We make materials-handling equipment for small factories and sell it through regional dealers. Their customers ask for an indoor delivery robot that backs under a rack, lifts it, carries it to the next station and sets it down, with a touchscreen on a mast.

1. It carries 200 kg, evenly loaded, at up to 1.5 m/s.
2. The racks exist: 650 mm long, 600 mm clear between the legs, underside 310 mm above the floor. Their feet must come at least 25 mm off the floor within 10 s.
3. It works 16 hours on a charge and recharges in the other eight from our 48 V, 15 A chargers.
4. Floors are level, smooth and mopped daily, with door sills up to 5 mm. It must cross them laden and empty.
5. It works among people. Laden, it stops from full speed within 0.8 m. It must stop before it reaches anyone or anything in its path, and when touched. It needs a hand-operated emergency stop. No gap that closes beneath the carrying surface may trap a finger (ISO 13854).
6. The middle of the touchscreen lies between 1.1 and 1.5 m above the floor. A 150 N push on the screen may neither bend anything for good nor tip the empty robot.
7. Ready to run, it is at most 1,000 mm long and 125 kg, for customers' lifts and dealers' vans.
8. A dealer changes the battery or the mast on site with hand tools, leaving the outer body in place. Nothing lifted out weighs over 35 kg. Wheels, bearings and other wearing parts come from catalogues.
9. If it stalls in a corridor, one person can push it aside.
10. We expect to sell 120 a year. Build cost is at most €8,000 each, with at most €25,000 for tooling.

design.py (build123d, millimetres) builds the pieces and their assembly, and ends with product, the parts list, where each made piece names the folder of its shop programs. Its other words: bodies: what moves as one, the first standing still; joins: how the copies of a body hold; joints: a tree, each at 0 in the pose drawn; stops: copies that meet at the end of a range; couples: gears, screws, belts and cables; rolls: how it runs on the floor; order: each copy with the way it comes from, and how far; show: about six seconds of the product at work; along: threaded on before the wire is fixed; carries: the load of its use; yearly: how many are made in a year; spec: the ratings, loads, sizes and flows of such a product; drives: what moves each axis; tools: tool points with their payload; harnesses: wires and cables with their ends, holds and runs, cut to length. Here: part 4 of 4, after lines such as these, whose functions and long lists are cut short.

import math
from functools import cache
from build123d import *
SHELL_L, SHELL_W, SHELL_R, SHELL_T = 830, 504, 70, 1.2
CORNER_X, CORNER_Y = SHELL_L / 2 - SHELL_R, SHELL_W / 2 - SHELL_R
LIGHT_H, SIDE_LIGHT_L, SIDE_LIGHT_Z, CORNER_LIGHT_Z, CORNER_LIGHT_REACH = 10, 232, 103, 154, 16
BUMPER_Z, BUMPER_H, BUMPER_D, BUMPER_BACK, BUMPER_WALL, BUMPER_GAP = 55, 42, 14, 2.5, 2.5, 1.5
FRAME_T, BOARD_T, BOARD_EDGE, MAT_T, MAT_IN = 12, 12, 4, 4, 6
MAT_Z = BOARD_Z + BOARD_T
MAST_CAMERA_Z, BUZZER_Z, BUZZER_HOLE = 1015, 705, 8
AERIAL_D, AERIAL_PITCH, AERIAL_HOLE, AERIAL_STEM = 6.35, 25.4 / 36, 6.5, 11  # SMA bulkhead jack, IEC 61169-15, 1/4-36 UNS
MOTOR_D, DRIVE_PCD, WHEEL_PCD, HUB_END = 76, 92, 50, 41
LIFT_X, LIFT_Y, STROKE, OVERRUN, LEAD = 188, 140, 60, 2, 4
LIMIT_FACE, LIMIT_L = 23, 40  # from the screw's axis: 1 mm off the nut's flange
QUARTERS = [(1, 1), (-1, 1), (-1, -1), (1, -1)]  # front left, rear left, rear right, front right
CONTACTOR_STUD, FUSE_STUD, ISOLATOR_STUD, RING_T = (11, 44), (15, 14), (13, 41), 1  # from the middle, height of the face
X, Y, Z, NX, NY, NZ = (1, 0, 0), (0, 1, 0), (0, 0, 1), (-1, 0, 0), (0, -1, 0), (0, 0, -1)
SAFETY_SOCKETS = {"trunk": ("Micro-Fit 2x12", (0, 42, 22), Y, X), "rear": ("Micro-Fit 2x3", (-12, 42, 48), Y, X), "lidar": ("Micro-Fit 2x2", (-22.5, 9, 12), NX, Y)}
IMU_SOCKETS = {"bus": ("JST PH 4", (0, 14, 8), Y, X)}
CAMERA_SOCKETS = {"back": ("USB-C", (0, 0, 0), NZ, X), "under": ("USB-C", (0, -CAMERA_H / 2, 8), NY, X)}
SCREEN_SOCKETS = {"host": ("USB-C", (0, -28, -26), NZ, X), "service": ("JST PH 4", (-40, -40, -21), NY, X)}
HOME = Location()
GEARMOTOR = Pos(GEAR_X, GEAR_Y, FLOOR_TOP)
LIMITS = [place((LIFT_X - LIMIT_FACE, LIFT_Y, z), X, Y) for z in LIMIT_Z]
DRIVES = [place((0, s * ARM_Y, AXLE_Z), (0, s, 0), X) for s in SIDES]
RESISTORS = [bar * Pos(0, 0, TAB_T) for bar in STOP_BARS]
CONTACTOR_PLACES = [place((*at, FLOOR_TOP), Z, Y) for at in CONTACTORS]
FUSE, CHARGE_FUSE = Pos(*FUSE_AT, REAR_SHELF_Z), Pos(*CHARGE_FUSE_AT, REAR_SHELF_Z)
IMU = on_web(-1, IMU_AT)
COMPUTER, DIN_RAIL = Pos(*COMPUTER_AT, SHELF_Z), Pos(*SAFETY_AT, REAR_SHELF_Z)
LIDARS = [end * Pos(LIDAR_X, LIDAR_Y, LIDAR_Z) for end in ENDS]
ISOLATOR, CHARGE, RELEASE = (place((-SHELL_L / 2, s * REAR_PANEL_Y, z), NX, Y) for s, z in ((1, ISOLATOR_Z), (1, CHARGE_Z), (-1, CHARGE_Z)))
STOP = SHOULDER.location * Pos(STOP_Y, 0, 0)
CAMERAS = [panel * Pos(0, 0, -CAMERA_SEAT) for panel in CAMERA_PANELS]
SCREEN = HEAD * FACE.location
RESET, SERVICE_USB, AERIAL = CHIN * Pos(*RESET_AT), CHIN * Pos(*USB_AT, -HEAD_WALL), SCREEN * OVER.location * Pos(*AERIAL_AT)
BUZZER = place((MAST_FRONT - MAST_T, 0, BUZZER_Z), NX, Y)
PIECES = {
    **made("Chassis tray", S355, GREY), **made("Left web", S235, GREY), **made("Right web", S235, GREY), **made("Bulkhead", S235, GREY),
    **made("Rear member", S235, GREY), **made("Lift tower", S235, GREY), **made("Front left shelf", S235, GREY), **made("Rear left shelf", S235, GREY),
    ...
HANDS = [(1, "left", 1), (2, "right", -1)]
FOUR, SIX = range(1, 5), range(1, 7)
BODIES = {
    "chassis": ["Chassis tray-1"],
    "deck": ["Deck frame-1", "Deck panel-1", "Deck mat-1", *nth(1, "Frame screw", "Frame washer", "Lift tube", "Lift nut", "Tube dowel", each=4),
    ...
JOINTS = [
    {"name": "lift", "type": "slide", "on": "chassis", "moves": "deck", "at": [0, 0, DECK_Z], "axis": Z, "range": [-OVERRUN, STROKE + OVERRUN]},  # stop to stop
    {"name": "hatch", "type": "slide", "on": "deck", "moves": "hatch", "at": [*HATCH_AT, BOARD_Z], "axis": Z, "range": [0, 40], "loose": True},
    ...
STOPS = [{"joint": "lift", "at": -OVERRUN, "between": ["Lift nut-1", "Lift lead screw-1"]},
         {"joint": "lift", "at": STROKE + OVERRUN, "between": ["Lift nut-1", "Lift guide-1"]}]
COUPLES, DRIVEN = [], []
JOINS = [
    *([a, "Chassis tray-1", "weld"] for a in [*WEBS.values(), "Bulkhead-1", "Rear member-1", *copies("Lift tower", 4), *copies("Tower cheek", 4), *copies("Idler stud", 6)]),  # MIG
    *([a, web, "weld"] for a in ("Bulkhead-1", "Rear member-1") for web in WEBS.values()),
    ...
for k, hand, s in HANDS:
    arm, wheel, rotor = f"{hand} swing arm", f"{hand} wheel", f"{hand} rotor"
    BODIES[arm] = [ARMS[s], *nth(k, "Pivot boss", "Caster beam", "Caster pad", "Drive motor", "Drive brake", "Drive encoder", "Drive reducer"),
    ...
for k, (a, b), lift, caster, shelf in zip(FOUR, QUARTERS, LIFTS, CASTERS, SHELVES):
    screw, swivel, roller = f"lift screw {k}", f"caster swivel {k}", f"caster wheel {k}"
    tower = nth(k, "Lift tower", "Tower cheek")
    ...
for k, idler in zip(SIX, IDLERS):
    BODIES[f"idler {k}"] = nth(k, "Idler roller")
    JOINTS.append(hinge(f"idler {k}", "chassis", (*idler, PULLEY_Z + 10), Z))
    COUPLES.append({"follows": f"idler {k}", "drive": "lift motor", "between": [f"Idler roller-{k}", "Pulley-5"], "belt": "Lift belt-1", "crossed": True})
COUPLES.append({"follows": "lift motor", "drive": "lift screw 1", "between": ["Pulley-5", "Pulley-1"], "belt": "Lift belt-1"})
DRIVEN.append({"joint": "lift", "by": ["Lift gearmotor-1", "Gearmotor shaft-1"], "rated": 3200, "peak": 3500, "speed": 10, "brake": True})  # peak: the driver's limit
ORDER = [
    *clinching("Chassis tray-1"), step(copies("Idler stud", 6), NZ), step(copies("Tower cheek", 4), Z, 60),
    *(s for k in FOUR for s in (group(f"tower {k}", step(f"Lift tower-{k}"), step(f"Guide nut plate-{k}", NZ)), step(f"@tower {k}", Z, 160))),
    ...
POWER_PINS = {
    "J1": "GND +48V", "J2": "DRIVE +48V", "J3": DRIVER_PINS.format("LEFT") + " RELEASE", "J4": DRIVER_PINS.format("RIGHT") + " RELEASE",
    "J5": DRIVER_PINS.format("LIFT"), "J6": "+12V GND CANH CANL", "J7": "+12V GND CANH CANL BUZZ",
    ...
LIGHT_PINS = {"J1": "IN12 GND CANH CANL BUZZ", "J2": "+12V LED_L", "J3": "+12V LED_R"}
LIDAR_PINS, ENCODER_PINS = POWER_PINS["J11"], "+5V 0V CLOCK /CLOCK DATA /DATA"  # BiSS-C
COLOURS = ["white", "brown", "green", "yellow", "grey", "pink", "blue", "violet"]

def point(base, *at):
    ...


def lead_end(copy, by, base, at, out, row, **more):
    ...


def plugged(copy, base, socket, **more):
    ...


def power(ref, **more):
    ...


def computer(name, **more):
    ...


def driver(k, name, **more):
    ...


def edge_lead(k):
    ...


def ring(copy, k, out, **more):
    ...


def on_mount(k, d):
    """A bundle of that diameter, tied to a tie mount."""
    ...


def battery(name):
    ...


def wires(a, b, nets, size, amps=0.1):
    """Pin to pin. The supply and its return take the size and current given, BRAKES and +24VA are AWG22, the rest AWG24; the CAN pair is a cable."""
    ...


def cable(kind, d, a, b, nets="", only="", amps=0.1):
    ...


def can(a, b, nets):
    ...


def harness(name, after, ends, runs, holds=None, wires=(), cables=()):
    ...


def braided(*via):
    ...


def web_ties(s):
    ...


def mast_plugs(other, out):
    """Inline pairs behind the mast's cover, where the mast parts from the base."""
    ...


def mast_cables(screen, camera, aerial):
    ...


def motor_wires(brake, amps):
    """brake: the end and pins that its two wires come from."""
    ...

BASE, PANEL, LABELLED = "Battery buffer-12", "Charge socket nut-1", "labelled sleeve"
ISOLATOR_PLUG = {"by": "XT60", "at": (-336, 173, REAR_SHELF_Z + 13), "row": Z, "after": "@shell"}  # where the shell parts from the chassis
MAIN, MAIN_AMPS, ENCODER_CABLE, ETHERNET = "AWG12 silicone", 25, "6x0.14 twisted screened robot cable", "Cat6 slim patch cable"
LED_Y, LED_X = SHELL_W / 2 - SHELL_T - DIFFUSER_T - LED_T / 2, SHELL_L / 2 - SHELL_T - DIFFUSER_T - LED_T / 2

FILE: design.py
HARNESSES = [
    harness("Left trunk", BASE,
            {"j1": power("J1"), "j3": power("J3", keyed=LABELLED), "j7": power("J7"), "j15": power("J15", keyed=LABELLED), "driver": driver(1, "supply"),
             "lights": {"board": "Light board-1", "ref": "J1"}, "battery": battery("load"), "gauge": battery("signal"),
             "fuse": ring("Main fuse-1", 4, NX), "fused": ring("Main fuse-1", 5, (-0.5, 0.87, 0)), "isolator": {**ISOLATOR_PLUG, "out": X, "mates": "Isolator lead.plug"}},
            [["j1", 140, (268, 88, 146), "t1"], ["j3", 120, (266, 88, 158), "t1"], ["j7", 140, (262, 88, 170), "t1"], ["j15", 185, (255, 45, 184), (268, 88, 178), "t1"],
             braided("t1", 130, "t2", 83, "t3", 81, "t4", 110, "t5"), braided("t1", 170, (100, 118, 154), "driver"),
             braided("t5", 100, (-240, 114, 142), "shelf"), ["shelf", 100, (-246, 178, 160), (-248, 200, 184), "lights"], ["shelf", 98, (-262, 174, 146), "isolator"],
             ["isolator", 42, "fused"], ["t5", 135, (-245, 120, 162), (-266, 134, 180), "battery"], ["t5", 110, (-236, 118, 168), (-246, 124, 182), "gauge"],
             ["battery", 120, (-300, 150, 186), (-338, 152, 168), "fuse"]], {**web_ties(1), "shelf": on_mount(23, 8)},
            [["GND", "battery.1", "j1.1", f"{MAIN} black", MAIN_AMPS], ["BATTERY", "battery.2", "fuse.1", f"{MAIN} red", MAIN_AMPS],
             ["FUSED", "fused.1", "isolator.2", f"{MAIN} red", MAIN_AMPS], ["+48V", "isolator.1", "j1.2", f"{MAIN} red", MAIN_AMPS],
             *wires("j3", "driver", POWER_PINS["J3"], "AWG18 silicone", 5), *wires("j15", "gauge", POWER_PINS["J15"], "AWG24"),
             ["+12V>IN12", "j7.1", "lights.1", "AWG22 red", 1], *wires("j7", "lights", POWER_PINS["J7"], "AWG22", 1)[1:]],
            [can("j3", "driver", POWER_PINS["J3"]), can("j7", "lights", POWER_PINS["J7"]), can("j15", "gauge", POWER_PINS["J15"])]),
    harness("Isolator lead", PANEL,
            {"plug": {**ISOLATOR_PLUG, "out": NX, "mates": "Left trunk.isolator"}, "in": ring("Isolator-1", 6, Z), "out": ring("Isolator-1", 7, Y)},
            [["in", 100, (-374, 145, 166), (-368, 170, 158), "plug"], ["out", 42, "plug"]],
            wires=[["FUSED", "plug.2", "in.1", f"{MAIN} red", MAIN_AMPS], ["+48V", "plug.1", "out.1", f"{MAIN} red", MAIN_AMPS]]),
    harness("Charge lead", PANEL,
            {"battery": battery("charge"), "socket": lead_end("Charge socket-1", "solder", CHARGE, (0, 0, -20), NZ, X, pitch=4.5),
             **{name: lead_end("Charge fuse-1", "spade 6.3", CHARGE_FUSE, (-12, y, 15), NX, Z, after="@shell") for name, y in (("fuse", -4), ("fused", 4))}},
            [["battery", 160, (-330, 124, 186), (-356, 134, 165), (-356, 132, 118), "socket"], ["battery", 85, (-330, 120, 182), (-346, 118, 165), "fuse"],
             ["fused", 105, (-354, 126, 135), (-360, 126, 106), "socket"]],
            wires=[*([net, a, b, f"AWG14 silicone {colour}", 15] for net, a, b, colour in
                     (("GND", "battery.1", "socket.1", "black"), ("CHARGE", "battery.2", "fuse.1", "red"), ("CHARGER", "fused.1", "socket.4", "red"))),
                   ["PILOT1", "battery.3", "socket.2", "AWG16 silicone white", 0.1], ["PILOT2", "battery.4", "socket.3", "AWG16 silicone brown", 0.1]]),
    harness("Right trunk", BASE,
            {"j4": power("J4", keyed=LABELLED), "j8": power("J8"), "j14": power("J14"), "driver": driver(2, "supply"),
             "imu": plugged("Inertial sensor-1", IMU, IMU_SOCKETS["bus"]), "safety": plugged("Safety controller-1", DIN_RAIL, SAFETY_SOCKETS["trunk"]),
             "computer": computer("rear lidar", keyed=LABELLED), "lidar": lead_end("Lidar-2", "lead", LIDARS[1], (10, 0, 0), NZ, X)},
            [["j4", 140, (266, -88, 158), "t1"], ["j8", 145, (262, -86, 172), "t1"], ["j14", 140, (256, -86, 146), "t1"],
             ["computer", 185, (392, -190, 146), (380, -128, 160), "web", 150, "t1"], braided("t1", 130, "t2", 85, "t3", 85, "t4", 110, "t5"),
             braided("t1", 170, (100, -122, 156), "driver"), ["t1", 90, (130, -108, 154), "imu"], ["t5", 100, (-252, -114, 154), "safety"],
             ["t5", 232, (-250, -108, 142), (-320, -112, 140), (-346, -150, 140), "lidar"]], {**web_ties(-1), "web": on_mount(22, 3.8)},
            [*wires("j4", "driver", POWER_PINS["J4"], "AWG18 silicone", 5), *wires("j8", "safety", POWER_PINS["J8"], "AWG22", 0.6),
             *wires("j14", "imu", POWER_PINS["J14"], "AWG24")],
            [can("j4", "driver", POWER_PINS["J4"]), can("j8", "safety", POWER_PINS["J8"]), can("j14", "imu", POWER_PINS["J14"]),
             cable(ETHERNET, 3.8, "computer", "lidar")]),
    harness("Contactors", BASE,
            {"j2": power("J2"), "j12": power("J12"), "in": ring("Contactor-1", 1, Y), "out": ring("Contactor-2", 2, NY),
             **{f"coil{k}": lead_end(f"Contactor-{k}", "lead", at, (0, 14, CONTACTOR_STUD[1]), Z, X) for k, at in enumerate(CONTACTOR_PLACES, 1)}},
            [["j2", 80, "motor"], ["j12", 100, "motor"], ["motor", 155, (350, 45, 140), (368, 90, 125), "in"], ["motor", 130, (350, -25, 132), (368, -58, 120), "out"],
             ["motor", 95, (352, 30, 126), "coil1"], ["motor", 80, "coil2"]],
            {"motor": on_mount(3, 9.5)},
            [["+48V", "j2.2", "in.1", f"{MAIN} red", MAIN_AMPS], ["DRIVE", "j2.1", "out.1", f"{MAIN} orange", MAIN_AMPS],
             *([net, f"j12.{pin + 1}", f"coil{pin // 4 + 1}.{pin % 4 + 1}", f"AWG26 {COLOURS[pin]}", 0.1] for pin, net in enumerate(POWER_PINS["J12"].split()))]),
    harness("Contactor link", BASE, {"a": ring("Contactor-1", 0, NY), "b": ring("Contactor-2", 3, Y)}, [["a", 27, "b"]],
            wires=[["BETWEEN", "a.1", "b.1", f"{MAIN} red", MAIN_AMPS]]),
    harness("Lift supply", BASE, {"j5": power("J5", keyed=LABELLED), "driver": driver(3, "supply")}, [["j5", 135, (270, 48, 134), (286, 95, 125), "driver"]],
            wires=wires("j5", "driver", POWER_PINS["J5"], "AWG18 silicone", 2.5), cables=[can("j5", "driver", POWER_PINS["J5"])]),
    harness("Lift motor", BASE, {"motor": lead_end("Lift gearmotor-1", "lead", GEARMOTOR, (15, 105, 62), Z, X), "plug": driver(3, "motor")},
            [braided("motor", 105, (298, 80, 155), "plug")], wires=motor_wires(("motor.4", "motor.5"), 6)),
    harness("Lift encoder", BASE, {"encoder": lead_end("Lift gearmotor-1", "lead", GEARMOTOR * Pos(25, 131, 32) * Rot(0, -30, 0), (0, 0, 27), Z, X),
                                   "plug": driver(3, "encoder")},
            [["encoder", 71, "plug"]], cables=[cable(ENCODER_CABLE, 4, "encoder", "plug", ENCODER_PINS)]),
    harness("Lift limits", BASE,
            {"plug": driver(3, "limits"), **{name: lead_end(f"Limit switch-{k}", "lead", LIMITS[k - 1], (0, 0, -LIMIT_L), NZ, X) for k, name in ((1, "low"), (2, "high"))}},
            [["low", 120, (108, 142, 115), (122, 156, 155), "tower"], ["high", 70, (114, 152, 160), "tower"],
             ["tower", 200, (150, 220, 174), (250, 218, 185), (278, 212, 194), "plug"]],
            {"tower": on_mount(5, 3)},
            [[net, f"{name}.{pin}", f"plug.{first + pin}", f"AWG26 {colour}", 0.02] for name, first in (("low", 0), ("high", 3))
             for pin, net, colour in ((1, "SENSE+", "brown"), (2, "SENSE-", "blue"), (3, name.upper(), "black"))]),
    harness("Computer supply", BASE, {"j6": power("J6", keyed=LABELLED), "computer": computer("supply")}, [["j6", 150, (285, -62, 152), "computer"]],
            wires=wires("j6", "computer", POWER_PINS["J6"], "AWG20", 2.1), cables=[can("j6", "computer", POWER_PINS["J6"])]),
    harness("Front lidar", BASE, {"j11": power("J11"), "lidar": lead_end("Lidar-1", "lead", LIDARS[0], (0, 0, 0), NZ, X)},
            [["j11", 155, (280, 52, 182), (304, 92, 174), "web", 120, (358, 128, 148), (336, 164, 140), "lidar"]], {"web": on_mount(6, 4)},
            cables=[cable("4x0.25 cable", 4, "j11", "lidar", LIDAR_PINS)]),
    harness("Rear lidar", BASE, {"safety": plugged("Safety controller-1", DIN_RAIL, SAFETY_SOCKETS["lidar"]), "lidar": lead_end("Lidar-2", "lead", LIDARS[1], (0, 0, 0), NZ, X)},
            [["safety", 54, "lidar"]], cables=[cable("4x0.25 cable", 4, "safety", "lidar", LIDAR_PINS)]),
    harness("Front lidar data", BASE, {"computer": computer("front lidar", keyed=LABELLED), "lidar": lead_end("Lidar-1", "lead", LIDARS[0], (10, 0, 0), NZ, X)},
            [["lidar", 100, (348, 160, 126), "left", 248, (392, 50, 130), (392, -50, 130), "right", 105, (378, -165, 136), "computer"]],
            {"left": on_mount(1, 3.8), "right": on_mount(2, 3.8)}, cables=[cable(ETHERNET, 3.8, "computer", "lidar")]),
    harness("Base camera", BASE, {"computer": computer("base camera", keyed=LABELLED), "camera": plugged("Base camera-1", CAMERAS[0], CAMERA_SOCKETS["back"])},
            [["computer", 145, (376, -138, 144), (358, -95, 130), "gear", 125, (318, -12, 150), (335, 8, 152), "camera"]], {"gear": on_mount(4, 3.6)},
            cables=[cable("USB cable", 3.6, "computer", "camera", amps=0.5)]),
    harness("Stop button", "@shell", {"j9": power("J9"), "contacts": lead_end("Emergency stop contacts-1", "solder", STOP, (0, 0, -26), NZ, X, pitch=4)},
            [braided("contacts", 100, (372, -112, 164), (368, -96, 160), (350, -80, 178), "top", 130, (280, -45, 184), "j9")], {"top": on_mount(7, 4)},
            wires=wires("j9", "contacts", POWER_PINS["J9"], "AWG24")),
    harness("Bumper", "@shell", {"j10": power("J10", fitted_in_place=True), "edge": edge_lead(1)},
            [{"via": ["edge", 260, (396, -80, 70), (360, -80, 124), (310, -74, 124), (275, -50, 132), "j10"], "cover": "twisted"}], wires=wires("j10", "edge", POWER_PINS["J10"], "AWG24")),
    harness("Rear bumper", "Rail screw-12",
            {"safety": plugged("Safety controller-1", DIN_RAIL, SAFETY_SOCKETS["rear"], fitted_in_place=True, after="@shell"), "edge": edge_lead(2),
             "release": lead_end("Brake release-1", "solder", RELEASE, (0, 0, -15), NZ, X, pitch=3.5)},
            [{"via": ["edge", 120, (-398, 80, 72), (-400, 76, 118), "a", 108, "b", 60, "fork"], "cover": "twisted"}, ["release", 65, (-391, -122, 112), "fork"],
             ["fork", 75, (-385, -114, 174), "web", 90, (-295, -116, 182), "safety"]],
            {"a": on_mount(24, 2.8), "b": on_mount(25, 2.8), "fork": {"at": (-398, -112, 150), "along": Z}, "web": {**on_mount(26, 4.2), "after": "@shell"}},
            [*wires("safety", "edge", "EDGE3 EDGE4", "AWG24"),
             *([net, f"safety.{pin + 2}", f"release.{pin}", f"AWG24 {COLOURS[pin + 2]}", 0.1] for pin, net in enumerate(("TEST3", "PUSH1", "TEST4", "PUSH2"), 1))]),
    harness("Mast feed", BASE,
            {"j13": power("J13"), "video": computer("screen"), "depth": computer("mast camera", keyed=LABELLED), "radio": computer("aerial"), **mast_plugs("Mast", NZ)},
            [["video", 160, (395, -190, 122), (394, -130, 124), "join"], ["depth", 120, (385, -165, 122), "join"], ["radio", 95, (380, -140, 128), "join"],
             braided("join", 235, (352, -24, 172), (355, -12, 215), (364, -5, 265), "m1"), braided("j13", 265, (300, 0, 182), (348, 10, 190), (357, 10, 220), (364, 8, 270), "m1"),
             ["m1", 100, "p1"], ["m1", 90, "p2"], ["m1", 100, "p3"], ["m1", 105, "p4"]],
            {"join": {"at": (386, -95, 134), "along": (-0.3, 0.9, 0.3)}, "m1": {**on_mount(8, 8.4), "after": "@mast"}},
            wires("j13", "p4", POWER_PINS["J13"], "AWG24"), mast_cables("video", "depth", "radio")),
    harness("Mast", "@head",
            {**mast_plugs("Mast feed", Z), "buzzer": lead_end("Buzzer-1", "lead", BUZZER, (0, 12, 8), Y, X),
             "screen": plugged("Touchscreen-1", SCREEN, SCREEN_SOCKETS["host"]), "camera": plugged("Mast camera-1", CAMERAS[1], CAMERA_SOCKETS["under"]),
             "aerial": lead_end("Aerial-1", "SMA", AERIAL, (0, 0, -AERIAL_STEM), NZ, X), "reset": lead_end("Reset button-1", "solder", RESET, (0, 0, -15), NZ, X, pitch=4)},
            [["p1", 100, "m2"], ["p2", 90, "m2"], ["p3", 100, "m2"], ["p4", 110, "m2"],
             braided("m2", 47, "m3", 47, "m4", 47, "m5"), ["m5", 40, "buzzer"], braided("m5", 140, (362, 0, BUZZER_Z), "m6", 132, "m7"), ["m7", 75, "camera"],
             ["m7", 200, (353, -8, 1000), (354, -4, 1055), "screen"],
             ["m7", 330, (353, 12, 1000), point(SCREEN, 18, -58, -77), point(SCREEN, 60, -15, -60), point(SCREEN, 102, 40, -34), "aerial"],
             ["m7", 270, (353, 26, 1000), point(SCREEN, 32, -58, -76), point(SCREEN, 65, -48, -55), point(SCREEN, 98, -58, -30), "reset"]],
            {f"m{k}": on_mount(k + 7, 8.4) for k in range(2, 8)},
            [*wires("p4", "reset", "+24V RESET GND", "AWG24"), ["+12V", "p4.4", "buzzer.1", "AWG24 orange", 0.02], ["BUZZ", "p4.5", "buzzer.2", "AWG24 blue", 0.02]],
            mast_cables("screen", "camera", "aerial")),
    harness("Service port", "@head", {"socket": lead_end("USB socket-1", "lead", SERVICE_USB, (0, 0, -12), NZ, X), "screen": plugged("Touchscreen-1", SCREEN, SCREEN_SOCKETS["service"])},
            [{"via": ["socket", 115, point(SCREEN, -20, -58, -42), point(SCREEN, -50, -66, -32), "screen"], "cover": "twisted"}],
            wires=wires("socket", "screen", "+5V D- D+ GND", "AWG24", 0.5)),
    harness("Light feed", "Side LED strip-2",
            {**{ref.lower(): {"board": "Light board-1", "ref": ref, "keyed": LABELLED, "after": "@shell"} for ref in ("J2", "J3")},
             **{hand: lead_end(f"Corner LED strip-{k + 1}", "solder", HOME, (-LED_X, s * (CORNER_Y - CORNER_LIGHT_REACH), CORNER_LIGHT_Z), (0, -s, 0), Z, pitch=5)
                for k, hand, s in HANDS}},
            [["j2", 195, (-330, 218, 184), (-388, 184, 182), "a"], ["j3", 185, (-330, 204, 182), (-386, 176, 180), "a"], ["a", 120, (-405, 85, 162), "left"],
             {"via": ["a", 101, "b", 101, "c", 80, "right"], "cover": "twisted"}],
            {name: on_mount(k, 2.8) for k, name in enumerate("abc", 19)},
            [*wires("j2", "left", LIGHT_PINS["J2"], "AWG24", 0.4), *wires("j3", "right", LIGHT_PINS["J3"], "AWG24", 0.4)]),
]

for k, hand, s in HANDS:
    side, axle = hand.capitalize(), DRIVES[k - 1]
    HARNESSES += [
        harness(f"{side} motor", BASE, {"motor": lead_end(f"Drive motor-{k}", "lead", axle, (MOTOR_D / 2, 0, -22), X, Y),
                                        "plug": driver(k, "motor", amps=13),  # high-current contacts
                                        "brake": lead_end(f"Drive brake-{k}", "lead", axle, (36, 0, -40), X, Y),
                                        "resistor": lead_end(f"Braking resistor-{k}", "lead", RESISTORS[k - 1], (-18, 0, 16), Z, X)},
                [braided("motor", 150, (84, s * 153, 118), "plug"), braided("brake", 140, (78, s * 142, 118), "plug"), ["resistor", 135, (100, s * 166, 160), "plug"]],
                wires=[*motor_wires(("brake.1", "brake.2"), 10),
                       *([f"CHOPPER{pin}", f"resistor.{pin}", f"plug.{4 * pin}", "AWG18 silicone grey", 1] for pin in (1, 2))]),
        harness(f"{side} encoder", BASE, {"encoder": lead_end(f"Drive encoder-{k}", "lead", axle, (28, 0, -60), X, Y), "plug": driver(k, "encoder")},
                [["encoder", 145, (76, s * 123, 118), "plug"]], cables=[cable(ENCODER_CABLE, 4, "encoder", "plug", ENCODER_PINS)]),
    ]

for k, (a, b) in zip(FOUR, QUARTERS):
    HARNESSES.append(harness(
        f"Light link {k}", "Side LED strip-2",
        {"corner": lead_end(f"Corner LED strip-{k}", "solder", HOME, (a * (CORNER_X - CORNER_LIGHT_REACH), b * LED_Y, CORNER_LIGHT_Z), (-a, 0, 0), Z, pitch=5),
         "side": lead_end(f"Side LED strip-{1 + (b < 0)}", "solder", HOME, (a * SIDE_LIGHT_L / 2, b * LED_Y, SIDE_LIGHT_Z), (a, 0, 0), Z, pitch=5)},
        [["corner", 125, "skirt", 105, "side"]], {"skirt": on_mount(14 + k, 2.8)},
        wires("corner", "side", LIGHT_PINS["J2" if b > 0 else "J3"], "AWG24", 0.3)))

product = {
    "name": "Autonomous mobile delivery robot, 200 kg, with lifting deck and touchscreen mast",
    "yearly": 120,
    "pieces": PIECES,
    "bodies": BODIES,
    "joins": JOINS,
    "joints": JOINTS,
    "stops": STOPS,
    "couples": COUPLES,
    "drives": DRIVEN,
    "rolls": {"along": X, "wheels": [["left wheel", "Tyre-1"], ["right wheel", "Tyre-2"], *([f"caster wheel {k}", f"Caster wheel-{k}"] for k in FOUR)]},
    "tools": [{"on": "Deck mat-1", "at": [0, 0, MAT_Z + MAT_T], "payload_kg": 200}],
    "carries": [{"on": ["Deck mat-1"], "newtons": 1960}],
    "harnesses": HARNESSES,
    "order": ORDER,
    "show": [{"light": True, "seconds": 0.5}, {"move": {"roll": -400}, "seconds": 1.2}, {"move": {"lift": STROKE}, "seconds": 1.8},
             {"move": {"roll": 500}, "seconds": 1.8}, {"move": {"lift": 0}, "seconds": 1.5}],
    "spec": {"grams": 118000,
             "size": [871, SHELL_W + 2 * BUMPER_D, 1251], "volts": 48, "watts": 250, "run_hours": 16},
}
